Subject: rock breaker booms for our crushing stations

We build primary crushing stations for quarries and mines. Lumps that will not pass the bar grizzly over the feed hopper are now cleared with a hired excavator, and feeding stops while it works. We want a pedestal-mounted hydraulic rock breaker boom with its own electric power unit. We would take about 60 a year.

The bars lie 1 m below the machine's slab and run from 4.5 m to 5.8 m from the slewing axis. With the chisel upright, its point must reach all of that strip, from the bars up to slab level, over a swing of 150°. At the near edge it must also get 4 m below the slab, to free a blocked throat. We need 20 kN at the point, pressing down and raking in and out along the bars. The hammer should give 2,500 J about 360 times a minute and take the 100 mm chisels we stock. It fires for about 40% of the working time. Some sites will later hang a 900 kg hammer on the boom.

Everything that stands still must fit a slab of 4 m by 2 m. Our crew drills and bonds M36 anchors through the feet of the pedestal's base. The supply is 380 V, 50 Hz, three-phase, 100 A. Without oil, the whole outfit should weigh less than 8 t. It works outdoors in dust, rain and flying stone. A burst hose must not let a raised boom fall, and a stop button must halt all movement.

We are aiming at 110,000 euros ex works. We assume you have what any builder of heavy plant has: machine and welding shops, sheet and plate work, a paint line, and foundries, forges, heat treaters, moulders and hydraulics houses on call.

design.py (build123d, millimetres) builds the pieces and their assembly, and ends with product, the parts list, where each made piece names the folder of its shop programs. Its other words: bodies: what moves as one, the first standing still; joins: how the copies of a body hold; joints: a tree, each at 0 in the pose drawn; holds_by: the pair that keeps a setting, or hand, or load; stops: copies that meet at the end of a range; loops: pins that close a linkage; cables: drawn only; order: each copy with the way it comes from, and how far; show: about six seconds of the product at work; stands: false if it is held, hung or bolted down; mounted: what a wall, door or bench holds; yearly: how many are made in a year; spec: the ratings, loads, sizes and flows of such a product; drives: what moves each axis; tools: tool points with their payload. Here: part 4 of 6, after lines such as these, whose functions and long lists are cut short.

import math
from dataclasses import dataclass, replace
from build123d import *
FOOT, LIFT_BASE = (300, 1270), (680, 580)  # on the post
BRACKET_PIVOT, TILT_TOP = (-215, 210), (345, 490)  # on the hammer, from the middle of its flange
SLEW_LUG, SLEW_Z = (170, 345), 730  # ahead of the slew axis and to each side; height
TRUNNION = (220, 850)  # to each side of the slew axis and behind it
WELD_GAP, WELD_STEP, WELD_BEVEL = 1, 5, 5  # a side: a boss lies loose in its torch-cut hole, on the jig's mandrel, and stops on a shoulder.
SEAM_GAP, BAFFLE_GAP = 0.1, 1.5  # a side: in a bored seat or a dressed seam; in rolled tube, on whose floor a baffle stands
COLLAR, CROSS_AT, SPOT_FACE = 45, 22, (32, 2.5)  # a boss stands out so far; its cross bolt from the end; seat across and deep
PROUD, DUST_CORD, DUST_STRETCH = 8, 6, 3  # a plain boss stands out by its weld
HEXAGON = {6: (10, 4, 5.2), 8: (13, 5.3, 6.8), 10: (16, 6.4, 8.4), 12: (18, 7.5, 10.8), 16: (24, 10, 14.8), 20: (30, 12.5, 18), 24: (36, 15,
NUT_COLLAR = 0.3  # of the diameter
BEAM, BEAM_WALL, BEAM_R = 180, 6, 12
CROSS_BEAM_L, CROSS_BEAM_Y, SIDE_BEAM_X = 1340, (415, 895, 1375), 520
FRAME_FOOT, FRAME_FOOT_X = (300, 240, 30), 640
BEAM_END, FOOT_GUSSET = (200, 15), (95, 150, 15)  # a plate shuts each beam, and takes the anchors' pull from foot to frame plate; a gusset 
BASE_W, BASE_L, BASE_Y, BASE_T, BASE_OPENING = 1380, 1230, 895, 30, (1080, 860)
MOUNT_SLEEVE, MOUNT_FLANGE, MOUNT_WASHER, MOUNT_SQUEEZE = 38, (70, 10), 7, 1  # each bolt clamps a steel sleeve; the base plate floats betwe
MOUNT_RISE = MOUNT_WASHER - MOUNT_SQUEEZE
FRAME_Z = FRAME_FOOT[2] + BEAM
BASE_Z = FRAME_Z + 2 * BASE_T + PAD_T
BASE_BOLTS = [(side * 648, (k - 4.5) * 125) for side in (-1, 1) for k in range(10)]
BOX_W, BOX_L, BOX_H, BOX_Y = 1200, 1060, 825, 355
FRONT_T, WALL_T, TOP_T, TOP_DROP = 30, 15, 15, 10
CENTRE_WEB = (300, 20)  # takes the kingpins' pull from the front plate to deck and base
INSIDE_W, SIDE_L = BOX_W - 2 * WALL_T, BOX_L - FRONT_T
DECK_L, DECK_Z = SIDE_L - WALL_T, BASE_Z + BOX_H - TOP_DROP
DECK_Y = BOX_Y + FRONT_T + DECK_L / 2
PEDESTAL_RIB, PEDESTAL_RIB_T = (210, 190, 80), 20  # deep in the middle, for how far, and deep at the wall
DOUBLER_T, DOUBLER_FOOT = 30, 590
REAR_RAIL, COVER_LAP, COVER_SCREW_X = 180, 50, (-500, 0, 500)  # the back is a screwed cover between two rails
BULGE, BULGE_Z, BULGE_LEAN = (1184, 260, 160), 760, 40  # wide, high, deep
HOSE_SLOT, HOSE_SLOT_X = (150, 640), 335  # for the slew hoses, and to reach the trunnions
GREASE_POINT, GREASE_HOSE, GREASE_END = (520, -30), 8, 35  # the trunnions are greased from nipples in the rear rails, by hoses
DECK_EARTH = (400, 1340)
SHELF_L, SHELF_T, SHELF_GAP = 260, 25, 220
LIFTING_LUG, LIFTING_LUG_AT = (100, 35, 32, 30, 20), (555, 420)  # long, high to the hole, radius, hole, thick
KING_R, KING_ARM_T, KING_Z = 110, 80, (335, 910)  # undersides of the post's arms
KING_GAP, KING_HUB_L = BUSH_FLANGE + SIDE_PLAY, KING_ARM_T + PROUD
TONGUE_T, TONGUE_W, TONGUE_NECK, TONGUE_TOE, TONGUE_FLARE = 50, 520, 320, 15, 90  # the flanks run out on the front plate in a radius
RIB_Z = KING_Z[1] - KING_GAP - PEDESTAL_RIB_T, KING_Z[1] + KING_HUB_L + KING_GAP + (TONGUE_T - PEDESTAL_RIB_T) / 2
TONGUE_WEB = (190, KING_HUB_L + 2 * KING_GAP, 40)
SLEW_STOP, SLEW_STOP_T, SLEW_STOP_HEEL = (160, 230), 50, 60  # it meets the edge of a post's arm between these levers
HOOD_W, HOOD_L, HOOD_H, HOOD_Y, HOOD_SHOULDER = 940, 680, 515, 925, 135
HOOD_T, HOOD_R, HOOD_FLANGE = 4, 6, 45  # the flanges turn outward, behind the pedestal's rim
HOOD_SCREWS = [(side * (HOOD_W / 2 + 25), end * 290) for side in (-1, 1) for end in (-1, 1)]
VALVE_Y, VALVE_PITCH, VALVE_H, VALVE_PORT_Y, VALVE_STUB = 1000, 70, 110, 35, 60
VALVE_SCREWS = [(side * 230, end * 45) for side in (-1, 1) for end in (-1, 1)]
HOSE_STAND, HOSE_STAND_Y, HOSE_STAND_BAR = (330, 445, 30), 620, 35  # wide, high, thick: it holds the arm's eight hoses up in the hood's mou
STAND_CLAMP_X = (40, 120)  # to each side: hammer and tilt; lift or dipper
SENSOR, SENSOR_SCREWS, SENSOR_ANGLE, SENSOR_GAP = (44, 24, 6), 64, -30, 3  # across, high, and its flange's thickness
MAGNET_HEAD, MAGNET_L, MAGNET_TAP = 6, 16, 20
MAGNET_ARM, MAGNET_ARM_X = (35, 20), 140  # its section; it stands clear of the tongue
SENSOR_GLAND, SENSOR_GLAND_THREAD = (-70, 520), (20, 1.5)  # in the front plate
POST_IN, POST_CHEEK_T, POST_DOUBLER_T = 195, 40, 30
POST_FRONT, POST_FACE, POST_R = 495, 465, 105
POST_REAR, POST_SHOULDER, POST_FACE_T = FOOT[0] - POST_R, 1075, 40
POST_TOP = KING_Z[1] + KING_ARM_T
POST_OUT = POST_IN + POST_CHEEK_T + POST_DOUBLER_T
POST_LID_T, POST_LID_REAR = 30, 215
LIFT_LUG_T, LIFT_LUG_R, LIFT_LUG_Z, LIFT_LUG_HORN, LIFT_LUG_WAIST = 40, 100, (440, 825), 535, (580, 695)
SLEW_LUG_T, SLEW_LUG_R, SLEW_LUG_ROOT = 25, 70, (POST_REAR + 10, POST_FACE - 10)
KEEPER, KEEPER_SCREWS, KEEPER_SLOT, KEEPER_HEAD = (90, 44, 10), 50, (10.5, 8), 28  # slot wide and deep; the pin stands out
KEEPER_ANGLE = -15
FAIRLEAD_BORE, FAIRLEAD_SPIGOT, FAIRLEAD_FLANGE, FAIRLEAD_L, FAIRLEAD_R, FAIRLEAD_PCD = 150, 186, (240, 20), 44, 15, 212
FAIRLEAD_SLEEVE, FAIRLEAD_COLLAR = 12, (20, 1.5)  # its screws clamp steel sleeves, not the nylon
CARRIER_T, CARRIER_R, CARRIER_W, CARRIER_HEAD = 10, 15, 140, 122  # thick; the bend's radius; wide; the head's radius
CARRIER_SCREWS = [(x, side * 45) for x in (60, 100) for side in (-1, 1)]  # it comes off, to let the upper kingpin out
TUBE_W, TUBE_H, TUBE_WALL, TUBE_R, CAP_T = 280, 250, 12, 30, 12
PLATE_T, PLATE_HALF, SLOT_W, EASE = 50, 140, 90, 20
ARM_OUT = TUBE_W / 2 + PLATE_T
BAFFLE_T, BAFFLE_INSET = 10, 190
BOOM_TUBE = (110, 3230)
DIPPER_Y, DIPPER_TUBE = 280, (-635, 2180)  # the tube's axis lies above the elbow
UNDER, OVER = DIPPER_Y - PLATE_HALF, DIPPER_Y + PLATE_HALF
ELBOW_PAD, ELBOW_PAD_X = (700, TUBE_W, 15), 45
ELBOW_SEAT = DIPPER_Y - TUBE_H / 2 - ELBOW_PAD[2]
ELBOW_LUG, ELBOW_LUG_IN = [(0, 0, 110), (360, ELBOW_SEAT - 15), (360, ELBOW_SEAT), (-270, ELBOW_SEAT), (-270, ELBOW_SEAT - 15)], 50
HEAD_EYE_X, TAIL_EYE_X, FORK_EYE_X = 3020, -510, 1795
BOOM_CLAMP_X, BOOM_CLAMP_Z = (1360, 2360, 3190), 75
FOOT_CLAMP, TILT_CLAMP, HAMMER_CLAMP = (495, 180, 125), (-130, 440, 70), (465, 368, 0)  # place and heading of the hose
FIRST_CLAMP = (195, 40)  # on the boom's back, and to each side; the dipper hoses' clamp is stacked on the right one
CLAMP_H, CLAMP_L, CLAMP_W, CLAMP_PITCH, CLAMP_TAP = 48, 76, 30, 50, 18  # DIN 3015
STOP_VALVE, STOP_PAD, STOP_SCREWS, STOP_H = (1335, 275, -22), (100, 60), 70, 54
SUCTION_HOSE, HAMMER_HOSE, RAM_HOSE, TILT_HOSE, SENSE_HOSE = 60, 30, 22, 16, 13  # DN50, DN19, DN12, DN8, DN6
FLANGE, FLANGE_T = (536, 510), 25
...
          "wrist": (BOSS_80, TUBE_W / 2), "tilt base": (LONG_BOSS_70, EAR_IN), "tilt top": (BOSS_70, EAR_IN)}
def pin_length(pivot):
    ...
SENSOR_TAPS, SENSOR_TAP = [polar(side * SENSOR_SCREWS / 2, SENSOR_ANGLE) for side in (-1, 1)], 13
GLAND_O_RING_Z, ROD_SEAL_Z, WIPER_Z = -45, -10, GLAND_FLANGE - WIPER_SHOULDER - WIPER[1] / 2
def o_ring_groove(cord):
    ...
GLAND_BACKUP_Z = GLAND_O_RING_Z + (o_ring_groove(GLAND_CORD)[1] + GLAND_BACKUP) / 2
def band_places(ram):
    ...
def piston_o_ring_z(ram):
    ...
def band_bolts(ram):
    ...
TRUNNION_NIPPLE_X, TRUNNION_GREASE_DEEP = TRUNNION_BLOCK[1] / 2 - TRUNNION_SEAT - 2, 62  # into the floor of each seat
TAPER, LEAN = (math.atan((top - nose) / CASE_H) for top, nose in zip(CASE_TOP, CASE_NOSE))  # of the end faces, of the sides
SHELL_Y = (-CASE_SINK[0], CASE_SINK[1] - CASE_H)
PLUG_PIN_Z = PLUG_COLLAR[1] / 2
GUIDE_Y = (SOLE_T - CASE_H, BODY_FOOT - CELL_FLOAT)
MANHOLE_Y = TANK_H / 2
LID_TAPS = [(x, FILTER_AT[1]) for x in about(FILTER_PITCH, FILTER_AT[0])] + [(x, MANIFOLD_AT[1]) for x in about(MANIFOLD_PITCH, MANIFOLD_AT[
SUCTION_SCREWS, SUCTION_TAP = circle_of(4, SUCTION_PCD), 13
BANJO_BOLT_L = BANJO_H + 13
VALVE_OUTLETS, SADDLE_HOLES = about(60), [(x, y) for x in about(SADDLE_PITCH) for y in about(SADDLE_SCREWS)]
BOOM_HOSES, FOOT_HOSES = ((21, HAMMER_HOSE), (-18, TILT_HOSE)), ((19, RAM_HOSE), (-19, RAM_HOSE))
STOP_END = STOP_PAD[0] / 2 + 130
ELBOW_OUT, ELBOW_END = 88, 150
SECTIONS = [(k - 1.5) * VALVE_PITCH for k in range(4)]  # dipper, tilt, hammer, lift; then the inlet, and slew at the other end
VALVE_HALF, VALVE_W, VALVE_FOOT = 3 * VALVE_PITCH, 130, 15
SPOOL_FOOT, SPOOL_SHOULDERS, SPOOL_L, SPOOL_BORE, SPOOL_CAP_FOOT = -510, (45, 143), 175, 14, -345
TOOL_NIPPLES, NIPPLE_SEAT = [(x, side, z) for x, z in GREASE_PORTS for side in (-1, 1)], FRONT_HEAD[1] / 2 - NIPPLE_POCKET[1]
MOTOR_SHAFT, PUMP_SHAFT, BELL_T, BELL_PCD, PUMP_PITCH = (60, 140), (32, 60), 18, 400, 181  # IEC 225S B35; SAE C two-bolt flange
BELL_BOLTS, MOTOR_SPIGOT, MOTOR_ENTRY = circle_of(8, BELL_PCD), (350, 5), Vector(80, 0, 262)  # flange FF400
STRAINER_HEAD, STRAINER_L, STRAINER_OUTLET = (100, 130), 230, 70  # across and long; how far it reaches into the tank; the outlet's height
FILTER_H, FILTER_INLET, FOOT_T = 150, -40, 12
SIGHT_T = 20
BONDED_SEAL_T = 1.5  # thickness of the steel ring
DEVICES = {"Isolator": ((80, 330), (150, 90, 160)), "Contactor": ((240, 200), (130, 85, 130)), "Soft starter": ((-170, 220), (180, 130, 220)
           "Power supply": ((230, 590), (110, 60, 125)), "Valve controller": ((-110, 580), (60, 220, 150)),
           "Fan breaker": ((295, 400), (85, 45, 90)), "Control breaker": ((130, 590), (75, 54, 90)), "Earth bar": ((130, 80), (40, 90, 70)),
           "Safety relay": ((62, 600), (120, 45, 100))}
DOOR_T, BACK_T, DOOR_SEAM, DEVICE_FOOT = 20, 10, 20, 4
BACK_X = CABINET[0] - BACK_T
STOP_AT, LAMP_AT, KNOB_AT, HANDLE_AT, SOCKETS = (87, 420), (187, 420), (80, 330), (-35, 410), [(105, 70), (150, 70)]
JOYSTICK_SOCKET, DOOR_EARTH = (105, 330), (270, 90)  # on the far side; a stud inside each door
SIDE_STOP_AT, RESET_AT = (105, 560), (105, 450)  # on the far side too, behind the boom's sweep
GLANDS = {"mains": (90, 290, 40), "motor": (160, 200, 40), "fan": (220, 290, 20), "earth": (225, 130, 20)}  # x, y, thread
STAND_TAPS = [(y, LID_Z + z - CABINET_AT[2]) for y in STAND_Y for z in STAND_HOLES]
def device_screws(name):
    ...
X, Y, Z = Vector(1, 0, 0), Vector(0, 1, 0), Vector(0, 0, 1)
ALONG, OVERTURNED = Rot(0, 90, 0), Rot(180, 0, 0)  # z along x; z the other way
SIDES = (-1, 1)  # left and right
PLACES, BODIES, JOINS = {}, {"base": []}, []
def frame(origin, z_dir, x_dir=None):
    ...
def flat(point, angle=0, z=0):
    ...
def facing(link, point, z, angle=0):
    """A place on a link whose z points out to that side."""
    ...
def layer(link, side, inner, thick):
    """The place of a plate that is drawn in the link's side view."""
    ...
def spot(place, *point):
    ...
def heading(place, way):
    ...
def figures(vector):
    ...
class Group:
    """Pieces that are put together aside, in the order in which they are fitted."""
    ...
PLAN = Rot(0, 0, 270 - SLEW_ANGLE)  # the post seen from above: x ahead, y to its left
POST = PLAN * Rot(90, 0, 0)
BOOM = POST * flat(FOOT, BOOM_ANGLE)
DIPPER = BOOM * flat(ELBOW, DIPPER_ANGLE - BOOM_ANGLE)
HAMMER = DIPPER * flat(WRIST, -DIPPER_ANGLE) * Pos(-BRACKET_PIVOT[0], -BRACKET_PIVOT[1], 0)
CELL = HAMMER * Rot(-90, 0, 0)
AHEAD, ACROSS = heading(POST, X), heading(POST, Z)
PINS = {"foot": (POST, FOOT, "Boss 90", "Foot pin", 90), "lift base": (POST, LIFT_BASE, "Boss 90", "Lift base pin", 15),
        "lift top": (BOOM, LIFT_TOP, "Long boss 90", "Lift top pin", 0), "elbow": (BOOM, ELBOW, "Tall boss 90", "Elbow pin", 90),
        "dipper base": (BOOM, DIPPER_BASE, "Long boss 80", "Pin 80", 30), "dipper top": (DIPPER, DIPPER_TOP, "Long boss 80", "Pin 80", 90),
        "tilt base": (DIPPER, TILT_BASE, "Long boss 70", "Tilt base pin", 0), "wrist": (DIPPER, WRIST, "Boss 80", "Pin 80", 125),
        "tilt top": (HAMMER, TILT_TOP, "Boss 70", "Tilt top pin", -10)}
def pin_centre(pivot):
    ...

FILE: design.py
def boss_place(pivot, side):
    link, point, _, _, angle = PINS[pivot]
    return facing(link, point, side * PIVOTS[pivot][1], angle)


def weld_boss(group, pivot, side, plates):
    group.fit(PINS[pivot][2] if side < 0 else f"Plain {PINS[pivot][2].lower()}", boss_place(pivot, side), travel=PIVOTS[pivot][0].length + 5, weld=plates)


def cross_bolt(group, place, b, before=()):
    face = b.outside / 2 - SPOT_FACE[1]
    length = 10 * math.ceil((2 * face + HEXAGON[b.bolt][2] + NUT_COLLAR * b.bolt + 2) / 10)
    group.bolt((b.bolt, length), place * Pos(face, 0, b.length - CROSS_AT) * ALONG, grip=2 * face, before=before)


def drive_pin(group, pivot, body):
    b, place, length = PIVOTS[pivot][0], boss_place(pivot, -1), pin_length(pivot)
    group.body = body
    group.fit(PINS[pivot][3], place * Pos(0, 0, b.length - length), travel=length + 5)
    cross_bolt(group, place, b)


def keep_pin(group, piece, place, d, length, before):
    """A pin, which goes in from below, its keeper and two screws; place lies on the outer face of the upper lug."""
    group.fit(piece, place * Pos(0, 0, KEEPER_HEAD - length), way=-Z, travel=length + 2, before=before)
    keeper = place * Pos(d / 2 - KEEPER_SLOT[1] + KEEPER[1] / 2, 0, 0)
    group.fit("Keeper", keeper, way=X, travel=15)
    group.bolt((12, 30), *[keeper * Pos(0, y, KEEPER[2]) for y in about(KEEPER_SCREWS)])


def weld_hub(group, piece, size, link, point, angle, left_plate):
    """The right plate follows it."""
    place = link * flat(point, angle, -size[2] / 2)
    return group.fit(piece, place, travel=size[2], weld=left_plate), place


def bush_ends(group, piece, pin, names, place, length):
    """A flanged bush in each end of a hub, and a dust ring stretched over each flange."""
    for end in (place * OVERTURNED, place * Pos(0, 0, length)):
        bush = group.fit(piece, end, travel=HUB_BUSH_L + 5, press=names)
        group.fit(f"Dust ring {pin}", end * Pos(0, 0, KING_GAP / 2), press=bush)


def bush_hub(group, names, place, size):
    bush_ends(group, f"Hub bush {size[0]}", size[0], names, place, size[2])
    group.nipple(place, size[1] / 2 + WELD_STEP, size[2] / 2)


# ---------------------------------------------------------------- base frame and pedestal
def base_frame():
    g, axis_z = Group("base frame", "base"), FRAME_FOOT[2] + BEAM / 2
    cross = g.fit("Cross beam", frame((-CROSS_BEAM_L / 2, CROSS_BEAM_Y[0], axis_z), X, Y), way=Y, travel=BEAM)
    for before, y in zip(CROSS_BEAM_Y, CROSS_BEAM_Y[1:]):
        ties = g.fit("Side beam", *[frame((side * SIDE_BEAM_X, before + BEAM / 2, axis_z), Y, X) for side in SIDES], weld=cross[-1:])
        cross += g.fit("Cross beam", frame((-CROSS_BEAM_L / 2, y, axis_z), X, Y), way=X, weld=ties)
    ends = []
    for name, y in zip(cross, CROSS_BEAM_Y):
        for side in SIDES:
            foot = g.fit("Frame foot", flat((side * FRAME_FOOT_X, y), 90 - 90 * side), way=-Z, weld=[name])
            ends += g.fit("Beam end", frame((side * CROSS_BEAM_L / 2, y, axis_z), X * side, Y), travel=FRAME_FOOT[0], weld=[name] + foot)
            root = side * (CROSS_BEAM_L / 2 + BEAM_END[1]), y + side * FOOT_GUSSET[2] / 2, FRAME_FOOT[2]
            g.fit("Foot gusset", frame(root, Y * -side, X * side), way=X, travel=FRAME_FOOT[0], weld=ends[-1:] + foot)
    g.fit("Frame plate", Pos(0, BASE_Y, FRAME_Z), weld=cross + ends)
    return g


def pedestal():
    g = Group("pedestal", "base")
    base = g.fit("Base plate", Pos(0, BASE_Y, BASE_Z - BASE_T))
    inside = BOX_Y + FRONT_T
    front = g.fit("Pedestal front", frame((0, inside, 0), -Y, X), way=Y, weld=base)
    doubler = g.fit("Front doubler", frame((0, inside + DOUBLER_T, 0), -Y, X), way=-Z, weld=front)
    spine = g.fit("Pedestal web", frame((-CENTRE_WEB[1] / 2, inside, 0), X, Y), way=X, weld=base + front + doubler)
    walls = g.fit("Pedestal side", *[frame((x, inside + SIDE_L / 2, BASE_Z), X, Y) for x in (-BOX_W / 2, INSIDE_W / 2)], way=Y, travel=BOX_H + 5, weld=base + front + doubler)
    for z, under in zip(RIB_Z, (doubler, [])):
        for side, wall in zip(SIDES, walls):
            g.fit("Pedestal rib", frame((0, inside, z + PEDESTAL_RIB_T * (side < 0)), Z * side, X * side), way=Y, travel=BOX_L, weld=front + spine + [wall] + under)
    for end in SIDES:
        shelf = g.fit("Trunnion shelf", Pos(0, TRUNNION[1], SLEW_Z + end * (SHELF_GAP + SHELF_T) / 2 - SHELF_T / 2), way=Y, travel=700, weld=walls)
        g.fit("Boss 60", *[trunnion_boss(side, end) for side in SIDES], travel=SHELF_T + 5, weld=shelf)
    g.fit("Pedestal rail", rear_rail(-1), way=-Z, travel=120, weld=walls + base)
    rail = g.fit("Pedestal rail", rear_rail(1), way=-Z, travel=120, weld=walls)
    deck = g.fit("Pedestal deck", Pos(0, DECK_Y, DECK_Z - TOP_T), weld=walls + front + rail + spine)
    lugs = [frame((side * LIFTING_LUG_AT[0] - LIFTING_LUG[4] / 2, DECK_Y + end * LIFTING_LUG_AT[1], DECK_Z), X, Y) for side in SIDES for end in SIDES]
    g.fit("Lifting lug", *lugs, way=Y, weld=deck)
    g.fit("Hose stand", frame((0, HOSE_STAND_Y + HOSE_STAND[2] / 2, DECK_Z), -Y, X), way=Y, weld=deck)
    under = [g.fit("Foot tongue", Pos(0, 0, BASE_Z), way=-Y, weld=base + front), g.fit("Tongue", Pos(0, 0, KING_Z[1] - KING_GAP - TONGUE_T), way=-Y, weld=front)]
    for z, below in zip(KING_Z, under):
        g.fit("King sleeve", Pos(0, 0, z - KING_GAP) * OVERTURNED, travel=TONGUE_T + 15, weld=below)
        g.fit("Slew stop", Pos(0, 0, z - KING_GAP + SLEW_STOP_T) * Rot(0, 180, 0), Pos(0, 0, z - KING_GAP), way=-Y, travel=480, weld=below + front)
        web = g.fit("Tongue web", frame((-TONGUE_WEB[2] / 2, BOX_Y - TONGUE_WEB[0] / 2, z + KING_HUB_L / 2), X, Y), way=-X, travel=480, weld=below + front)
        above = g.fit("Tongue", Pos(0, 0, z + KING_HUB_L + KING_GAP), way=-Y, travel=480, weld=web + front)
        g.fit("Tall boss 90", king_boss(z), travel=TONGUE_T + 5, weld=above)
    g.fit("Mount bush", *[Pos(x, y + BASE_Y, BASE_Z - BASE_T / 2) for x, y in BASE_BOLTS], travel=BASE_T + 5)
    for end in SIDES:
        points = [grease_point(side, end) for side in SIDES]
        g.fit("Grease hose end", *points, travel=8, before=[Z * -end * 2 * REAR_RAIL, Y * 200])
        g.fit("Grease nipple", *[place * Pos(0, 0, -WALL_T) * OVERTURNED for place in points], travel=8)
    g.fit("Cable gland 20", SENSOR_ENTRY, travel=12)
    return g


def rear_rail(end):
    """The lower or the upper one."""
    return frame((0, BOX_Y + BOX_L, BASE_Z + (BOX_H + end * (BOX_H - REAR_RAIL)) / 2), -Y, X * -end)


def grease_point(side, end):
    return rear_rail(end) * Pos(side * end * GREASE_POINT[0], GREASE_POINT[1], WALL_T)


def stand_clamp(side, k):
    return frame((-side * STAND_CLAMP_X[k], HOSE_STAND_Y, DECK_Z + HOSE_STAND[1]), Z, Y * side)


def trunnion_boss(side, end):
    return facing(trunnion(side), (0, 0), end * SHELF_GAP / 2, 90)


def king_boss(z):
    return flat((0, 0), 270, z + KING_HUB_L + KING_GAP)


HOOD, VALVE, DECK_EARTH_PLACE = frame((0, HOOD_Y, DECK_Z), -Y, X), Pos(0, VALVE_Y, DECK_Z), flat(DECK_EARTH, z=DECK_Z)
SENSOR_PLACE, SENSOR_ENTRY = king_boss(KING_Z[0]) * Pos(0, 0, BOSS_90.length), frame((SENSOR_GLAND[0], BOX_Y, SENSOR_GLAND[1]), -Y, X)
CARRIER = PLAN * Pos(POST_LID_REAR, 0, POST_TOP + POST_LID_T)
FAIRLEAD = CARRIER * STEM * Pos(0, 0, CARRIER_T)


def hood():
    g = Group("hood", "base")
    g.fit("Hood back", HOOD * Pos(0, 0, -HOOD_L / 2), way=-Z, weld=g.fit("Hood", HOOD, way=Y))
    return g


COVER = frame((0, BOX_Y + BOX_L, COVER_Z), Y, -X)


def rear_cover():
    g, bulge = Group("rear cover", "base"), Pos(0, BOX_Y + BOX_L + HOOD_T, BULGE_Z)
    sheet = g.fit("Rear cover frame", COVER)
    lids = g.fit("Rear cover lid", bulge * Pos(0, 0, -BULGE[1] / 2), bulge * Pos(0, 0, BULGE[1] / 2 - HOOD_T), way=Y, weld=sheet)
    g.fit("Rear cover", bulge, way=Y, weld=lids)
    return g


# ---------------------------------------------------------------- the links
def post():
    g = Group("post", "post")
    face = g.fit("Post face", PLAN * frame((POST_FACE - POST_FACE_T, 0, (POST_TOP + KING_Z[0]) / 2), X, Y))
    arms = g.fit("Post arm", *[PLAN * Pos(0, 0, z) for z in KING_Z], way=-X, weld=face)
    hubs = [g.fit("King hub", PLAN * flat((0, 0), 90 + KING_NIPPLE, z), weld=[arm])[0] for z, arm in zip(KING_Z, arms)]
    g.fit("Magnet arm", POST * Pos(0, 0, -MAGNET_ARM[1] / 2), travel=POST_OUT, weld=arms[:1])
    lid = g.fit("Post lid", PLAN * Pos((POST_FACE + POST_LID_REAR) / 2, 0, POST_TOP), weld=face + arms[1:])
    for side in SIDES:
        cheek = g.fit("Post cheek", layer(POST, side, POST_IN, POST_CHEEK_T), way=Z * side, weld=face + arms + lid)
        doubler = g.fit("Post doubler", layer(POST, side, POST_IN + POST_CHEEK_T, POST_DOUBLER_T), way=Z * side, weld=cheek)
        weld_boss(g, "foot", side, doubler)
        lugs = [PLAN * Pos(0, 0, SLEW_Z) * (OVERTURNED if side > 0 else Location()) * Pos(0, 0, z) for z in (-SLEW_GAP / 2 - SLEW_LUG_T, SLEW_GAP / 2)]
        g.fit("Slew lug", *lugs, way=Y, weld=doubler)
        lug = g.fit("Lift lug", layer(POST, side, LIFT_IN, LIFT_LUG_T), way=X, weld=face)
        pad = g.fit("Lug pad", facing(POST, LIFT_BASE, side * (LIFT_IN + LIFT_LUG_T)), weld=lug)
        weld_boss(g, "lift base", side, pad)
    for name, z in zip(hubs, KING_Z):
        bush_ends(g, "King bush", BOSS_90.pin, [name], PLAN * Pos(0, 0, z), KING_HUB_L)
        g.nipple(PLAN, KING_R, z + KING_HUB_L / 2, 90 + KING_NIPPLE)
    g.fit("Slew magnet", PLAN * Pos(0, 0, MAGNET_Z) * OVERTURNED, travel=MAGNET_L + 2)
    return g


def hose_carrier():
    g = Group("hose carrier", "post")
    g.fit("Hose carrier", CARRIER)
    g.fit("Fairlead", FAIRLEAD, travel=FAIRLEAD_L)
    g.fit("Fairlead sleeve", *[FAIRLEAD * Pos(x, y, 0) for x, y in FAIRLEAD_SCREWS], travel=FAIRLEAD_FLANGE[1] + 1)
    g.bolt((8, 30), *[FAIRLEAD * Pos(x, y, FAIRLEAD_FLANGE[1] + FAIRLEAD_COLLAR[1]) for x, y in FAIRLEAD_SCREWS], kind="Cap screw")
    return g


def closed_tube(g, piece, link, ends):
    tube = g.fit(piece, link)
    for x, out in zip(ends, SIDES):
        end = link * frame((x, 0, 0), X * out, Z * -out)
        g.fit("Baffle", end * Pos(0, -BAFFLE_GAP, -BAFFLE_INSET), travel=BAFFLE_INSET + 5, weld=tube)
        g.fit("End cap", end, weld=tube)
    return tube


def eye_bolts(g, link, *points):
    g.fit("Eye bolt", *[link * frame((x, y, side * (TUBE_W + PLATE_T) / 2), Y, X) for x, y in points for side in SIDES], travel=EYE_TAP)


def clamp(g, piece, place, screws, length):
    g.fit(piece, place)
    g.bolt((8, length), *[place * Pos(0, y, CLAMP_H) for y in screws])


def boom_clamp(point, side):
    return BOOM * frame((point[0], TUBE_H / 2, side * point[1]), Y, X * -side)


STACKED_CLAMP = boom_clamp(FIRST_CLAMP, 1) * Pos(0, 0, CLAMP_H)


def side_clamp(link, place, side):
    return facing(link, place, side * ARM_OUT, place[2])


def boom():
    g = Group("boom", "boom")
    tube, hub_name = closed_tube(g, "Boom tube", BOOM, BOOM_TUBE), []
    for side in SIDES:
        foot, head = (g.fit(piece, layer(BOOM, side, TUBE_W / 2, PLATE_T), way=Z * side, weld=seams) for piece, seams in (("Foot plate", tube + hub_name), ("Head plate", tube)))
        for pivot, plate in (("dipper base", foot), ("lift top", head), ("elbow", head)):
            weld_boss(g, pivot, side, plate)
        if side < 0:
            hub_name, hub_place = weld_hub(g, "Foot hub", FOOT_HUB, BOOM, (0, 0), 180, foot)
    bush_hub(g, hub_name, hub_place, FOOT_HUB)
    eye_bolts(g, BOOM, (HEAD_EYE_X, PLATE_HALF))
    for point in BOOM_CLAMPS:
        for side in SIDES:
            if (point, side) == (FIRST_CLAMP, 1):
                g.fit("Boom clamp", boom_clamp(point, side))
                clamp(g, "Foot clamp", STACKED_CLAMP, (0,), 110)
            else:
                clamp(g, "Boom clamp", boom_clamp(point, side), (0,), 60)
    clamp(g, "Foot clamp", side_clamp(BOOM, FOOT_CLAMP, -1), (0,), 60)
    return g


def dipper():
    g = Group("dipper", "dipper")
    tube = closed_tube(g, "Dipper tube", DIPPER * Pos(0, DIPPER_Y, 0), DIPPER_TUBE)
    pad = g.fit("Elbow pad", DIPPER * frame((ELBOW_PAD_X, ELBOW_SEAT, 0), Y, X), way=-Z, weld=tube)
    lug = g.fit("Elbow lug", layer(DIPPER, -1, ELBOW_LUG_IN, PLATE_T), way=-Y, weld=pad)
    hub_name, hub_place = weld_hub(g, "Elbow hub", ELBOW_HUB, DIPPER, (0, 0), 240, lug)
    g.fit("Elbow lug", layer(DIPPER, 1, ELBOW_LUG_IN, PLATE_T), weld=pad + hub_name)
    for side in SIDES:
        tail, fork = (g.fit(piece, layer(DIPPER, side, TUBE_W / 2, PLATE_T), way=Z * side, weld=seams) for piece, seams in (("Tail plate", tube + pad), ("Fork plate", tube)))
        for pivot, plate in (("dipper top", tail), ("tilt base", tail), ("wrist", fork)):
            weld_boss(g, pivot, side, plate)
        g.fit("Valve pad", side_clamp(DIPPER, STOP_VALVE, side) * Pos(0, 0, -PLATE_T), weld=tube)
    bush_hub(g, hub_name, hub_place, ELBOW_HUB)
    eye_bolts(g, DIPPER, (TAIL_EYE_X, OVER), (FORK_EYE_X, OVER))
    for side in SIDES:
        clamp(g, "Tilt hose clamp", side_clamp(DIPPER, TILT_CLAMP, side), about(CLAMP_PITCH), 60)
        clamp(g, "Hammer hose clamp", side_clamp(DIPPER, HAMMER_CLAMP, side), about(CLAMP_PITCH), 60)
        g.fit("Stop valve", valve := side_clamp(DIPPER, STOP_VALVE, side))
        g.bolt((8, 70), *[valve * Pos(x, y, STOP_H) for x, y in STOP_TAPS])
    return g


def bracket():
    g, hub_name, ears = Group("bracket", "hammer"), [], []
    base = g.fit("Bracket base", CELL)
    for side in SIDES:
        ear = g.fit("Bracket ear", layer(HAMMER, side, EAR_IN, EAR_T), way=Y, weld=base)
        cheek = g.fit("Bracket cheek", layer(HAMMER, side, EAR_IN + EAR_T, CHEEK_T), way=Z * side, weld=base + ear + hub_name)
        g.fit("Bracket rib", HAMMER * frame((RIB_X + side * RIB_T / 2, FLANGE_T, side * (EAR_IN + EAR_T + CHEEK_T)), X * -side, Z * side), way=X, weld=base + cheek)
        weld_boss(g, "tilt top", side, ear)
        ears += ear
        if side < 0:
            hub_name, hub_place = weld_hub(g, "Wrist hub", WRIST_HUB, HAMMER, BRACKET_PIVOT, 210, cheek)
    g.fit("Ear web", HAMMER * flat(TILT_TOP, EAR_WEB_ANGLE) * frame((*EAR_WEB_AT, 0), Y, X), way=-X, weld=ears)
    bush_hub(g, hub_name, hub_place, WRIST_HUB)
    return g


def case_side(side):
    """The outer face of the housing's side."""
    return HAMMER * Pos(0, 0, side * CASE_TOP[1]) * Rot(side * math.degrees(LEAN), 0, 0)


def plug_place(side):
    return facing(case_side(side), PLUG_AT, side * WEAR_T)


def hose_elbow(side):
    return CELL * frame((PORT_AT[0], -side * BODY[1] / 2, PORT_AT[1]), Y * -side, -X)


def hammer():
    g, up, collars = Group("hammer", "hammer"), heading(CELL, Z), []
    shells = g.fit("Left shell", case_side(-1), way=-Z)
    shells += g.fit("Right shell", case_side(1) * Rot(0, 180, 0), way=-Z, weld=shells[:1])
    g.fit("Sole plate", CELL * Pos(0, 0, -CASE_H), travel=CASE_H + 5, weld=shells)
    g.fit("Case flange", CELL * Pos(0, 0, -FLANGE_T), weld=shells)
    for side, shell in zip(SIDES, shells):
        plate = g.fit("Wear plate", layer(case_side(side), side, 0, WEAR_T), way=Z * side, weld=[shell])
        collars += g.fit("Plug collar", plug_place(side), weld=plate)
        g.fit("Hose guard", layer(case_side(side), side, 0, GUARD[3]) * Pos(*GUARD_AT, 0), way=Z * side, weld=[shell])
        end = HAMMER * Rot(0, 90 + 90 * side, 0) * flat((CASE_TOP[0], 0), -math.degrees(TAPER)) * ALONG
        strip = g.fit("Wear strip", end * Pos(0, SHELL_Y[1] + WEAR_STRIP[1] / 2, 0), weld=shells)
        g.fit("Wear lip", end * Pos(0, SHELL_Y[1] + WEAR_LIP[1] / 2, WEAR_STRIP[2]), weld=strip)
        over_guide = (GUIDE_Y[1] + GUIDE_PLAY / 2 - CASE_T * math.sin(TAPER)) / math.cos(TAPER)
        g.fit("Guide stop", end * Pos(0, over_guide + GUIDE_STOP[1] / 2, -CASE_T - GUIDE_PLAY - GUIDE_STOP[2]), way=Y, travel=CASE_H, weld=shells)
    for side in SIDES:
        guide, screws = Group(f"{'right' if side > 0 else 'left'} guide", g.body), [case_side(side) * Pos(x, y, 0) * Rot(90 - 90 * side, 0, 0) for x, y in WEAR_BOLTS]
        guide.fit("Side guide", HAMMER * Rot(0, 90 - 90 * side, 0) * Pos(0, 0, FRONT_HEAD[1] / 2 + GUIDE_PLAY))
        guide.fit("Guide insert", *[place * Pos(0, 0, -CASE_T) for place in screws], travel=GUIDE_INSERT[2] + 2)
        g.take(guide, up, CASE_H)
        g.fit("Guide screw", *screws, travel=40)
    g.fit("End guide", *[HAMMER * Rot(0, 90 * side, 0) * Pos(0, 0, FRONT_HEAD[0] / 2 + GUIDE_PLAY) for side in SIDES], way=-Z, travel=GUIDE_STOP[2] + 5, before=[up * CASE_H])
    g.fit("Bottom buffer", CELL * Pos(0, 0, SOLE_T - CASE_H), travel=CASE_H)
    cell = [(piece, CELL) for piece in ("Cell body", "Back head", "Front head", "Seal sleeve", "Upper tool bush", "Lower tool bush")]
    cell += [("Tie rod", CELL * Pos(x, y, 0)) for x, y in TIE_RODS]
    JOINS.extend([f"{inner}-1", f"{outer}-1", "press"] for inner, outer in (("Upper tool bush", "Front head"), ("Lower tool bush", "Front head"), ("Spool cap", "Cell body")))
    cell += [("Spool cap", CELL * Pos(SPOOL_X, 0, BODY_TOP)), ("Accumulator", CELL * Pos(BODY[0] / 2, 0, ACCUMULATOR_Y) * ALONG)]
    g.put([g.name_copy(*part) for part in cell] + [g.name_copy("Striker", CELL, "striker"), g.name_copy("Spool", CELL * Pos(SPOOL_X, 0, SPOOL_FOOT), "spool")], up * CASE_H)
    g.fit("Collar buffer", CELL * Pos(0, 0, CELL_TOP - BUFFER_T))
    for k in range(2):
        g.fit("Top buffer", CELL * Pos(0, 0, CELL_TOP + k * BUFFER_T))
    g.fit("Tool", CELL, way=-Z, travel=400, body="tool")
    g.fit("Retainer", CELL * Pos(RETAINER[0], 0, RETAINER[1]) * Rot(-90, 0, 0), travel=280)
    g.fit("Grease nipple", *[CELL * frame((x, side * NIPPLE_SEAT, z), Y * side) for x, side, z in TOOL_NIPPLES], travel=100)
    for side, collar in zip(SIDES, collars):
        g.fit("Plug", plug_place(side))
        g.fit("Plug pin", plug_place(side) * Pos(-PLUG_COLLAR[0] / 2, 0, PLUG_PIN_Z) * ALONG, travel=PLUG_COLLAR[0] + 5, press=[collar])
        g.fit("Hammer elbow", hose_elbow(side))
    return g


# ---------------------------------------------------------------- cylinders
def between(base, top, across):
    return frame(base, across, top - base), (top - base).length


def slew_lug(side):
    return PLAN * flat((SLEW_LUG[0], -side * SLEW_LUG[1]), -side * KEEPER_ANGLE, SLEW_Z)


def trunnion(side):
    return Pos(-side * TRUNNION[0], TRUNNION[1], SLEW_Z)


SLEW_NAMES = ("left slew", "right slew")
# Each cylinder: its sizes, its frame, and its length as drawn.
RAMS = {"lift": (LIFT_RAM, *between(pin_centre("lift base"), pin_centre("lift top"), ACROSS)),
        "dipper": (DIPPER_RAM, *between(pin_centre("dipper base"), pin_centre("dipper top"), ACROSS)),
        "tilt": (TILT_RAM, *between(pin_centre("tilt base"), pin_centre("tilt top"), ACROSS)),
        **{name: (SLEW_RAM, *between(trunnion(side).position, slew_lug(side).position, Z)) for name, side in zip(SLEW_NAMES, SIDES)}}
BANJO_TURN = {"lift": (180, 0), "dipper": (180, 0), "tilt": (180, 0), "left slew": (180, -90), "right slew": (180, 90)}
RAM_PARTS = {}  # of each cylinder: barrel and piston, and the pairs that meet at the ends of its stroke


def port(name, which):
    ram, place, _ = RAMS[name]
    return place * ALONG * flat((0, 0), ram.ports[which], ram.port_x[which]) * Pos(ram.tube / 2, 0, 0) * ALONG


def banjo(name, which):
    return port(name, which) * flat((0, 0), BANJO_TURN[name][which], PORT_BOSS[1])


def holding_valve(name):
    ram, place, _ = RAMS[name]
    return place * Pos(ram.valve, 0, 0) * Rot(0, ram.ports[0], 0) * Pos(0, 0, -ram.pipe_out)


def trunnion_block(side):
    """Its grease holes face the nearer wall."""
    return RAMS[SLEW_NAMES[side > 0]][1] * ALONG * Rot(0, 0, 90 + 90 * side)


def trunnion_inlet(side, end):
    return trunnion_block(side) * frame((side * end * TRUNNION_NIPPLE_X, TRUNNION_BLOCK[0] / 2, 0), Y)


def bush_eye(g, ram, name, place):
    g.fit(f"Eye bush {ram.pin}", place, travel=ram.eye_w + 5, press=name)
    g.nipple(place, ram.eye_r, ram.eye_w / 2, 180)


def cylinder(name):
    ram, place, length = RAMS[name]
    kind, size, axis = name.split()[-1].capitalize(), ram.bore, place * ALONG
    g = Group(f"{name} cylinder", f"{name} barrel")
    tube = g.fit(f"{kind} barrel", axis * Pos(0, 0, ram.barrel_from))
    if name in SLEW_NAMES:
        hand = SIDES[SLEW_NAMES.index(name)]
        block_name = g.fit("Trunnion block", trunnion_block(hand) * Pos(0, 0, -TRUNNION_BLOCK[2] / 2), travel=ram.front, weld=tube)
    end = g.fit(f"Cap {size}", cap_at := axis * flat((0, 0), ram.ports[0], ram.rear), way=-Z, weld=tube)
    g.fit(f"Head ring {size}", axis * Pos(0, 0, ram.ring_from), weld=tube)
    for which, wall in enumerate((end, tube)):
        g.fit("Port boss", port(name, which), travel=20, weld=wall)
    if ram.valve:
        g.fit(f"Saddle {size}", *[axis * flat((0, 0), ram.ports[0], x - SADDLE_T / 2) for x in about(SADDLE_PITCH, ram.valve)], way=X, weld=tube)
    if name in SLEW_NAMES:
        g.fit("Trunnion bush", *[facing(place, (0, 0), side * TRUNNION_BLOCK[1] / 2) for side in SIDES], travel=TRUNNION_SEAT, press=block_name)
        g.fit("Grease hose end", *[trunnion_inlet(hand, side) for side in SIDES], travel=8)
    else:
        foot = place * Pos(0, 0, -ram.eye_w / 2)
        bush_eye(g, ram, g.fit(f"Eye {size}", foot, way=-X, weld=end), foot)
    g.fit("Cushion valve", cap_at * frame((-BYPASS_SEAT, 0, BYPASS_Z), -X), travel=BYPASS_SEAT)

    inner = Group(f"{name} rod and gland", f"{name} rod")
    start, top = length - ram.shank - ram.rod_l, place * flat((length, 0), 180, -ram.eye_w / 2)
    bar = inner.fit(f"{kind} rod", axis * Pos(0, 0, start))
    bush_eye(inner, ram, inner.fit(f"Rod eye {size}", top, way=-X, weld=bar), top)
    head, gland_at = Group(f"{name} gland", g.body), axis * Pos(0, 0, ram.front - GLAND_FLANGE)
    guide = head.fit(f"Gland {size}", gland_at)
    head.fit(f"Rod seal {size}", gland_at * Pos(0, 0, ROD_SEAL_Z), press=guide)
    head.fit(f"Wiper {size}", gland_at * Pos(0, 0, WIPER_Z))
    head.fit(f"Gland back-up ring {size}", gland_at * Pos(0, 0, GLAND_BACKUP_Z), way=-Z)
    head.fit(f"Gland O-ring {size}", gland_at * Pos(0, 0, GLAND_O_RING_Z), way=-Z)
    inner.take(head, heading(place, -X), ram.front - start + 5)
    slug, piston_at = Group(f"{name} piston", inner.body), axis * Pos(0, 0, start + ROD_SEAT - ram.piston)
    plunger = slug.fit(f"Piston {size}", piston_at)
    below, above = about(o_ring_groove(PISTON_CORD)[1] + PISTON_BACKUP, piston_o_ring_z(ram))
    for piece, z in (("back-up ring", below), ("O-ring", piston_o_ring_z(ram)), ("back-up ring", above)):
        slug.fit(f"Piston {piece} {size}", piston_at * Pos(0, 0, z))
    collar = slug.fit(f"Stop tube {size}", piston_at * Pos(0, 0, ram.piston - STOP_SPIGOT[1]), travel=STOP_SPIGOT[1] + 5, press=plunger) if ram.stop else []
    for piece in ("Seal O-ring", "Piston seal"):
        slug.fit(f"{piece} {size}", piston_at * Pos(0, 0, ram.piston / 2))
    slug.steps.append({"put": [slug.name_copy(f"Wear band {size}", piston_at * Pos(0, 0, z)) for z in band_places(ram)], "in_place": "wound"})  # cut from the reel
    inner.take(slug, heading(place, -X), ram.stop + ROD_SEAT + 5)
    inner.bolt((24, SPEAR[0] + ram.piston - ROD_SEAT + ROD_TAP - 10), piston_at * Pos(0, 0, -SPEAR[0]) * OVERTURNED)
    g.take(inner, heading(place, X), ram.front - start + ram.piston + SPEAR[0])
    for x, y in circle_of(ram.screws, ram.pcd):
        g.bolt((ram.screw, GLAND_SCREW_L[ram.screw]), axis * Pos(x, y, ram.front), kind="Cap screw", before=[heading(axis, Vector(x, y)) * ram.ring])
    RAM_PARTS[name] = {"drive": tube + plunger, "stops": (plunger + end, collar + guide)}
    if name not in SLEW_NAMES:
        plumb(g, name)
    return g


GLAND_SCREW_L = {16: 55, 12: 50}

def banjo_bolt(g, name, which, before=()):
    g.fit("Banjo bolt", banjo(name, which) * Pos(0, 0, BANJO_H), travel=BANJO_BOLT_L + 1, before=before)


def plumb(g, name):
    """The steel lines: each end is gripped by the cutting ring of its fitting."""
    ram, place, _ = RAMS[name]
    lines, kind = Group(f"{name} lines", g.body), name.capitalize()
    long_pipe = lines.fit(f"{kind} head pipe", place)
    lines.fit("Banjo", banjo(name, 1), way=-X, travel=PIPE_SEAT + 5, crimp=long_pipe)
    valve = lines.fit("Tilt holding valve" if name == "tilt" else "Holding valve", holding_valve(name), way=Vector(polar(-1, ram.ports[0])), travel=PIPE_SEAT + 5, crimp=long_pipe)
    short_pipe = lines.fit(f"{kind} base pipe", place, way=-X, travel=PIPE_SEAT + 5, crimp=valve)
    lines.fit("Banjo", banjo(name, 0), way=-X, travel=PIPE_SEAT + 5, crimp=short_pipe)
    pipe_angle = ram.ports[0]
    g.take(lines, heading(port(name, 1), Z) + heading(place * ALONG * Rot(0, 0, pipe_angle), X), 100)
    for which in (0, 1):
        banjo_bolt(g, name, which)
    g.bolt((8, 70), *[holding_valve(name) * Pos(x, y, VALVE_SEAT - HOLDING_VALVE[2]) * OVERTURNED for x, y in SADDLE_HOLES])
    for x in ram.bands:
        band = place * ALONG * flat((0, 0), pipe_angle, x)
        g.fit(f"Band {ram.bore}", band, band * Pos(0, 0, BAND_T) * OVERTURNED, way=Y, travel=ram.tube)
        g.bolt((10, 55), *[band * frame((side, BAND_EAR + BAND_GAP, BAND_T / 2), Y, X) for side in band_bolts(ram)], grip=2 * (BAND_EAR + BAND_GAP))


# ---------------------------------------------------------------- power unit
TANK, LID, PANEL = frame((*TANK_AT, BEAM), X, Y), Pos(*TANK_AT, LID_Z), Pos(*CABINET_AT)
MOTOR = Pos(*MOTOR_AT, BEAM + MOTOR_PLATE[2] + MOTOR_H)
BELL, PUMP = MOTOR * frame((0, 0, 0), -X, Z), MOTOR * Pos(-BELL_L, 0, 0)
SUCTION = TANK * frame((TANK_W / 2, SUCTION_AT[1], SUCTION_AT[0]), X, -Z)
STRAINER = SUCTION * Pos(0, 0, SUCTION_PAD[1] + GASKET_T * SQUEEZE)


def on_door(point):
    return PANEL * frame((0, *point), -X, Y)


def on_cabinet_side(point, side=-1):
    return PANEL * frame((point[0], side * CABINET[1] / 2, point[1]), Y * side, X)


def panel_mount(g, piece, place, travel=60, nut_piece="Panel nut"):
    g.fit(piece, place, travel=travel)
    g.fit(nut_piece, place * Pos(0, 0, -CABINET_T) * OVERTURNED, travel=travel)


def cabinet():
    g, door_group = Group("cabinet", "base"), Group("rear door", "rear door")
    g.fit("Enclosure", PANEL)
    for x, y, d in GLANDS.values():
        panel_mount(g, f"Cable gland {d}", PANEL * Pos(x, y, 0) * OVERTURNED, 30, f"Gland nut {d}")
    for name in DEVICES:
        g.fit(name, PANEL, way=-X, travel=CABINET[0] + 30)
        g.bolt((6, 12), *[PANEL * frame((BACK_X - DEVICE_FOOT, y, z), -X, Y) for y, z in device_screws(name)], kind="Cap screw")
    for point in SOCKETS:
        panel_mount(g, "Socket", on_cabinet_side(point), 30)
    for piece, point, travel in (("Socket", JOYSTICK_SOCKET, 30), ("Stop button", SIDE_STOP_AT, 60), ("Reset button", RESET_AT, 60)):
        panel_mount(g, piece, on_cabinet_side(point, 1), travel)
    door_group.fit("Rear gasket", PANEL, way=X, glue=door_group.fit("Rear door", PANEL))
    panel_mount(door_group, "Stop button", on_door(STOP_AT))
    panel_mount(door_group, "Pilot lamp", on_door(LAMP_AT))
    panel_mount(door_group, "Isolator knob", on_door(KNOB_AT), 140)
    g.take(door_group, -X, 160)
    door_group = Group("front door", "front door")
    door_group.fit("Front gasket", PANEL, way=X, glue=door_group.fit("Front door", PANEL))
    panel_mount(door_group, "Door handle", on_door(HANDLE_AT))
    g.take(door_group, -X, 100)
    return g


def power_unit():
    g = Group("power unit", "base")
    tank = g.fit("Tank body", TANK)
    back = g.fit("Tank back", TANK * frame((TANK_W / 2, 0, 0), -X, Z), way=-Z, weld=tank)
    g.fit("Tank baffle", TANK, way=Y, travel=TANK_H, weld=tank + back)
    ends = g.fit("Drain end", TANK * Pos(0, 0, -TANK_L / 2), way=-Z, weld=tank + back)
    g.fit("Port boss", drain := TANK * Pos(*DRAIN_AT, -TANK_L / 2) * OVERTURNED, weld=ends)
    g.fit("Port boss", sump := TANK * frame((SUMP_AT[0], 0, SUMP_AT[1]), -Y), weld=tank)
    g.fit("Sight pad", glass := TANK * frame((-TANK_W / 2, SIGHT_AT[1], SIGHT_AT[0]), -X, Z), weld=tank)
    ends += g.fit("Manhole end", TANK * Pos(0, 0, TANK_L / 2 - TANK_END_T), weld=tank + back)
    g.fit("Suction pad", SUCTION, weld=back)
    lid = g.fit("Tank lid", LID * Pos(0, 0, -LID_T), weld=tank + back + ends)
    skids = g.fit("Skid", *[frame((TANK_AT[0] + x, SKID_Y - SKID_L / 2, BEAM / 2), Y, X) for x in SKID_X], way=Y, weld=tank)
    g.fit("Motor plate", MOTOR * Pos(MOTOR_PLATE_X, 0, -MOTOR_H - MOTOR_PLATE[2]), weld=skids[1:])
    g.fit("Cabinet stand", *[Pos(CABINET_AT[0] + CABINET[0] + STAND / 2, CABINET_AT[1] + y, LID_Z) for y in STAND_Y], weld=lid)

    g.fit("Drain plug", *[place * Pos(0, 0, PORT_BOSS[1]) for place in (drain, sump)], travel=20)
    manhole = TANK * Pos(0, MANHOLE_Y, TANK_L / 2)
    g.fit("Manhole gasket", manhole)
    g.fit("Manhole cover", cover := manhole * Pos(0, 0, GASKET_T * SQUEEZE))
    g.put([g.name_copy(part, cover * Pos(x, y, TANK_END_T)) for x, y in MANHOLE_SCREWS for part in ("Bonded seal ring", "Bonded seal lip")], X * 10)
    g.bolt((10, 25), *[cover * Pos(x, y, TANK_END_T + BONDED_SEAL_T) for x, y in MANHOLE_SCREWS])
    g.fit("Suction gasket", SUCTION * Pos(0, 0, SUCTION_PAD[1]))
    g.fit("Suction strainer", STRAINER, travel=STRAINER_L + 10)
    g.bolt((10, 25), *[STRAINER * Pos(x, y, FOOT_T) for x, y in SUCTION_SCREWS])
    g.fit("Sight glass", glass * Pos(0, 0, TANK_END_T))
    g.fit("Sight screw", *[glass * Pos(0, y, TANK_END_T + SIGHT_T) for y in about(SIGHT_PITCH)], travel=35)
    for piece, point, travel in (("Breather", BREATHER_AT, 20), ("Level switch", FLOAT_AT, 310), ("Return filter", FILTER_AT, 340), ("Manifold", MANIFOLD_AT, 340), ("Cooler", COOLER_AT, 100),
                                 ("Drain fitting", CASE_DRAIN_AT, 340), ("Earth stud", LID_EARTH, 20)):
        g.fit(piece, LID * flat(point), travel=travel)
    for points, way in ((LID_TAPS[:4], Z * 900), (LID_TAPS[4:], None)):
        g.bolt((10, 25), *[LID * Pos(x, y, FOOT_T) for x, y in points], before=[way] if way else ())

    drive = Group("motor and pump", "base")
    drive.put([drive.name_copy("Motor", MOTOR), rotor := drive.name_copy("Motor rotor", MOTOR, "rotor")], Z * 100)
    coupling = drive.fit("Coupling", BELL, travel=MOTOR_SHAFT[1], body="rotor", press=[rotor])
    drive.fit("Bell housing", BELL, travel=BELL_L)
    drive.bolt((16, 40), *[BELL * Pos(x, y, BELL_T) for x, y in BELL_BOLTS])
    drive.put([drive.name_copy("Pump", PUMP), shaft := drive.name_copy("Pump shaft", PUMP, "rotor")], X * -100)
    JOINS.append([shaft, *coupling, "press"])
    drive.bolt((16, 45), *[PUMP * frame((-PUMP_FLANGE_T, 0, z), -X, Y) for z in about(PUMP_PITCH)])
    g.take(drive, Y, 600)
    g.bolt((16, 45), *[MOTOR * Pos(x, y, MOTOR_FOOT_T - MOTOR_H) for x, y in MOTOR_BOLTS])
    g.take(cabinet(), -X, 400)
    g.fit("Cap screw M8x12", *[PANEL * Pos(CABINET[0] + STAND_WALL, y, z) * ALONG for y, z in STAND_TAPS], travel=STAND + 15)
    return g


# ---------------------------------------------------------------- erection on site
def machine():
    g = Group("machine", "base")
    g.take(base_frame(), Z, 300)
    g.fit("Shock pad", Pos(0, BASE_Y, FRAME_Z + BASE_T))
    g.take(pedestal(), Z, 300)
    mounts = [Pos(x, y + BASE_Y, BASE_Z) for x, y in BASE_BOLTS]
    g.fit("Mount washer", *[place * Pos(0, 0, MOUNT_WASHER / 2) for place in mounts], travel=20)
    g.fit("Mount sleeve", *[place * Pos(0, 0, MOUNT_RISE) for place in mounts], travel=60)
    g.bolt((24, 80), *[place * Pos(0, 0, MOUNT_RISE + MOUNT_FLANGE[1]) for place in mounts])
    for name, side in reversed(list(zip(SLEW_NAMES, SIDES))):
        g.body = "base"
        _, place, length = RAMS[name]
        g.take(cylinder(name), X * -side, SLEW_WAY_IN, heading(place, -X) * (length + BOX_L - BOX_Y))
        by_slot = [X * -side * (HOSE_SLOT_X - TRUNNION[0]), Z * 400]
        for end in SIDES:
            g.fit("Trunnion pin", trunnion_boss(side, end) * Pos(0, 0, BOSS_60.length + PULLER_HEAD - TRUNNION_PIN_L), travel=TRUNNION_PIN_L - PULLER_HEAD + 2, before=[Y * 250, Z * 100, Y * 600] if end < 0 else [Z * 400])
            cross_bolt(g, trunnion_boss(side, end), BOSS_60, by_slot if end > 0 else ())
        g.body = f"{name} barrel"
        for which in (0, 1):
            way = [Z * 100 + Y * 50, *by_slot] if which else ()
            g.fit("Hose banjo", banjo(name, which), travel=20, before=way)
            banjo_bolt(g, name, which, way)
    g.body = "base"
    g.take(post(), Vector(polar(1, POST_WAY_IN)), 700)
    low, high = (king_boss(z) * Pos(0, 0, BOSS_90.length - KINGPIN_L) for z in KING_Z)
    g.fit("Kingpin", low, way=-Z, travel=KINGPIN_L + PROUD + 3, before=[Y * -600])
    g.fit("Kingpin", high, travel=KINGPIN_L + 5)
    for z in KING_Z:
        cross_bolt(g, king_boss(z), BOSS_90)
    g.fit("Slew sensor", SENSOR_PLACE, way=X, travel=KING_R * 4)
    g.bolt((6, 16), *[SENSOR_PLACE * Pos(x, y, SENSOR[2]) for x, y in SENSOR_TAPS], kind="Cap screw")
    g.take(hose_carrier(), Z, 300)
    g.body = "post"
    g.bolt((12, 30), *[CARRIER * Pos(x, y, CARRIER_T) for x, y in CARRIER_SCREWS])
    for side in SIDES:
        keep_pin(g, "Slew pin", slew_lug(side) * Pos(0, 0, SLEW_GAP / 2 + SLEW_LUG_T), SLEW_RAM.pin, SLEW_PIN_L, [X * -side * 500])
    g.take(boom(), Z, 500)
    drive_pin(g, "foot", "post")
    g.take(cylinder("lift"), AHEAD - Z * 0.3, 600)
    drive_pin(g, "lift base", "post")
    drive_pin(g, "lift top", "boom")
    g.take(dipper(), heading(BOOM, X), 600)
    drive_pin(g, "elbow", "boom")
    g.take(cylinder("dipper"), heading(RAMS["dipper"][1], Y), 500)
    drive_pin(g, "dipper base", "boom")
    drive_pin(g, "dipper top", "dipper")
    g.take(bracket(), -Z, 400)
    drive_pin(g, "wrist", "dipper")
    g.take(cylinder("tilt"), heading(RAMS["tilt"][1], Y), 500)
    drive_pin(g, "tilt base", "dipper")
    drive_pin(g, "tilt top", "hammer")
    g.take(hammer(), -Z, 10, AHEAD * 800)
    for side in SIDES:
        g.bolt((20, 80), *[CELL * Pos(x, y, FLANGE_T) for x, y in FLANGE_BOLTS if y * side < 0], grip=2 * FLANGE_T, before=[ACROSS * side * 200])
    g.body = "base"
    g.take(rear_cover(), Y, 200)
    g.bolt((10, 20), *[COVER * Pos(x, y, HOOD_T) for x, y in COVER_SCREWS])
    g.fit("Earth stud", DECK_EARTH_PLACE, travel=20)
    g.fit("Valve bank", VALVE)
    g.bolt((10, 30), *[VALVE * Pos(x, y, VALVE_FOOT) for x, y in VALVE_SCREWS])
    for side in SIDES:
        for k, piece in enumerate(("Boom clamp", "Foot clamp")):
            clamp(g, piece, stand_clamp(side, k), (0,), 60)
    g.take(hood(), Z, 600)
    g.bolt((10, 20), *[Pos(x, y + HOOD_Y, DECK_Z + HOOD_T) for x, y in HOOD_SCREWS])
    g.take(power_unit(), X, 500)
    return g


SLEW_WAY_IN, POST_WAY_IN = 40, 225  # the slew cylinders come in from the back, so far aside that their eyes pass the mullion; the post from ahead of its left side
ORDER = machine().steps


# ================================================================ hoses and cables
def at(body, place, point, way=None):
    """A station of a hose or cable; without a direction it takes that of its neighbours."""
    return body, spot(place, *point), way and heading(place, Vector(way))


def run(d, *stations, finish="black rubber"):
    points = [point for _, point, _ in stations]
    ways = [way or ((point - before).normalized() + (after - point).normalized()).normalized() for (_, point, way), before, after in zip(stations, points[:1] + points, points[1:] + points[-1:])]
    return {"d": d, "finish": finish, "through": [[body, figures(point), figures(way)] for (body, point, _), way in zip(stations, ways)]}


def through(body, clamp_place, y=0, way=1):
    return [at(body, clamp_place, (end * way * CLAMP_W, y, CLAMP_H / 2), (way, 0, 0)) for end in SIDES]


def along(body, link, side, *points):
    return [at(body, link, (x, y, side * z)) for x, y, z in points]


FLOOR = Location()
HOSE_Y = TUBE_H / 2 + CLAMP_H / 2


def from_valve(section, end, side, k, offset, lane, arch=0, climb=0):
    """Up from a work port to its clamp on the stand, down in a bight, and through the fairlead; lane is its place there, up and to the left.
    The bight feeds slew and lift: it is nearly used up with the boom right down and slewed, and hangs clear of the pedestal with the boom right up."""
    x, y, top, (up, left) = SECTIONS[section], end * VALVE_PORT_Y, VALVE_H + VALVE_STUB, lane
    held = -side * (STAND_CLAMP_X[k] + offset)
    return [at("base", VALVE, (x, y, top - 25), Z), at("base", VALVE, (x, y, top + 10), Z), at("base", VALVE, ((x + held) / 2, y - 120 + arch, top + 220 + arch)),
            *through("base", stand_clamp(side, k), offset, -side), at("base", FLOOR, (0.8 * held + 125, 380, DECK_Z + 400 + 1.5 * up + 0.2 * held)),
            at("post", PLAN, (-245, left - 80, FOOT[1] + 35 + 1.5 * up + 0.6 * left)), at("post", FAIRLEAD, (-up, left, FAIRLEAD_FLANGE[1] - FAIRLEAD_L / 2), Z - X * climb)]


def up_the_boom(side, offset):
    first, *others = (through("boom", boom_clamp(point, side), offset, -side) for point in BOOM_CLAMPS)
    return [*first, at("boom", BOOM, (800, HOSE_Y, side * (BOOM_CLAMP_Z + offset)), X), *[station for pair in others for station in pair]]


def hammer_hoses(side):
    valve, offset = side_clamp(DIPPER, STOP_VALVE, side), BOOM_HOSES[0][0]
    loop = [(-680, 330, 215), (-650, -70, 205), (-578, -275, 198), (-419, -345, 192)] if side < 0 else [(-870, 330, 215), (-890, 80, 205), (-770, -140, 195), (-540, -280, 190)]
    return [run(HAMMER_HOSE, *from_valve(2, side, side, 0, offset, (-20, -side * 52), 15), *up_the_boom(side, offset), *along("boom", BOOM, side, (3420, 255, 175)),
                *along("dipper", DIPPER, side, (-70, 110, 275), (173, 307, 255)), *through("dipper", side_clamp(DIPPER, HAMMER_CLAMP, side)),
                *along("dipper", DIPPER, side, (800, 372, 214)), at("dipper", valve, (-STOP_END - 10, 0, STOP_H / 2), X), at("dipper", valve, (40 - STOP_END, 0, STOP_H / 2), X)),
            run(HAMMER_HOSE, at("dipper", valve, (STOP_END - 40, 0, STOP_H / 2), X), at("dipper", valve, (STOP_END + 120, 0, STOP_H / 2), X), *along("dipper", HAMMER, side, loop[0]),
                *along("hammer", HAMMER, side, *loop[1:]), at("hammer", hose_elbow(side), (ELBOW_END + 40, 0, ELBOW_OUT), -X), at("hammer", hose_elbow(side), (ELBOW_END - 40, 0, ELBOW_OUT), -X))]


def into_banjo(name, which):
    return [at(f"{name} barrel", banjo(name, which), (HOSE_BANJO_REACH + x, 0, BANJO_H / 2), -X) for x in (10, -18)]


def tilt_hose(side):
    """Both end in the holding valve on the barrel's right; the left hose arches over the cylinder, and over the right hose."""
    offset = BOOM_HOSES[1][0]
    arch = [(60, 800, 150), (350, 940, -10)] if side < 0 else [(80, 790, 190), (325, 865, 130)]
    return run(TILT_HOSE, *from_valve(1, side, side, 0, offset, (-20, -side * 18), -50), *up_the_boom(side, offset), *along("boom", BOOM, side, (3400, 320, 110)),
               *along("dipper", DIPPER, side, (-183, -12, 210), (-188, 227, 215)), *through("dipper", side_clamp(DIPPER, TILT_CLAMP, side)), *along("dipper", DIPPER, side, *arch), *into_valve("tilt", side))


def into_valve(name, end):
    return [at(f"{name} barrel", holding_valve(name), (VALVE_OUTLETS[end > 0], HOLDING_VALVE[1] / 2 + VALVE_STUB + y, 0), -Y) for y in (10, -25)]


def lift_hose(end):
    gap = end * FOOT_HOSES[0][0]
    return run(RAM_HOSE, *from_valve(3, end, -1, 1, gap, (22, 35 + end * 15), climb=0.45), *along("boom", BOOM, -1, (190, 420 + gap, 140 + gap)), *through("boom", side_clamp(BOOM, FOOT_CLAMP, -1), gap, -1),
               *along("boom", BOOM, -1, (655 + gap, -80, 235), (550 + gap, -275 - gap / 2, 235)), *into_valve("lift", end))


def dipper_hose(end):
    gap = end * FOOT_HOSES[0][0]
    return run(RAM_HOSE, *from_valve(0, end, 1, 1, gap, (22, -35 - end * 15)), *through("boom", STACKED_CLAMP, gap, -1),
               *along("boom", BOOM, 1, (460, 280 + gap, 75 + gap), (690 - gap, 500 + gap, 140 + gap), (950 - gap, 680 + gap, 200)), *into_valve("dipper", end))
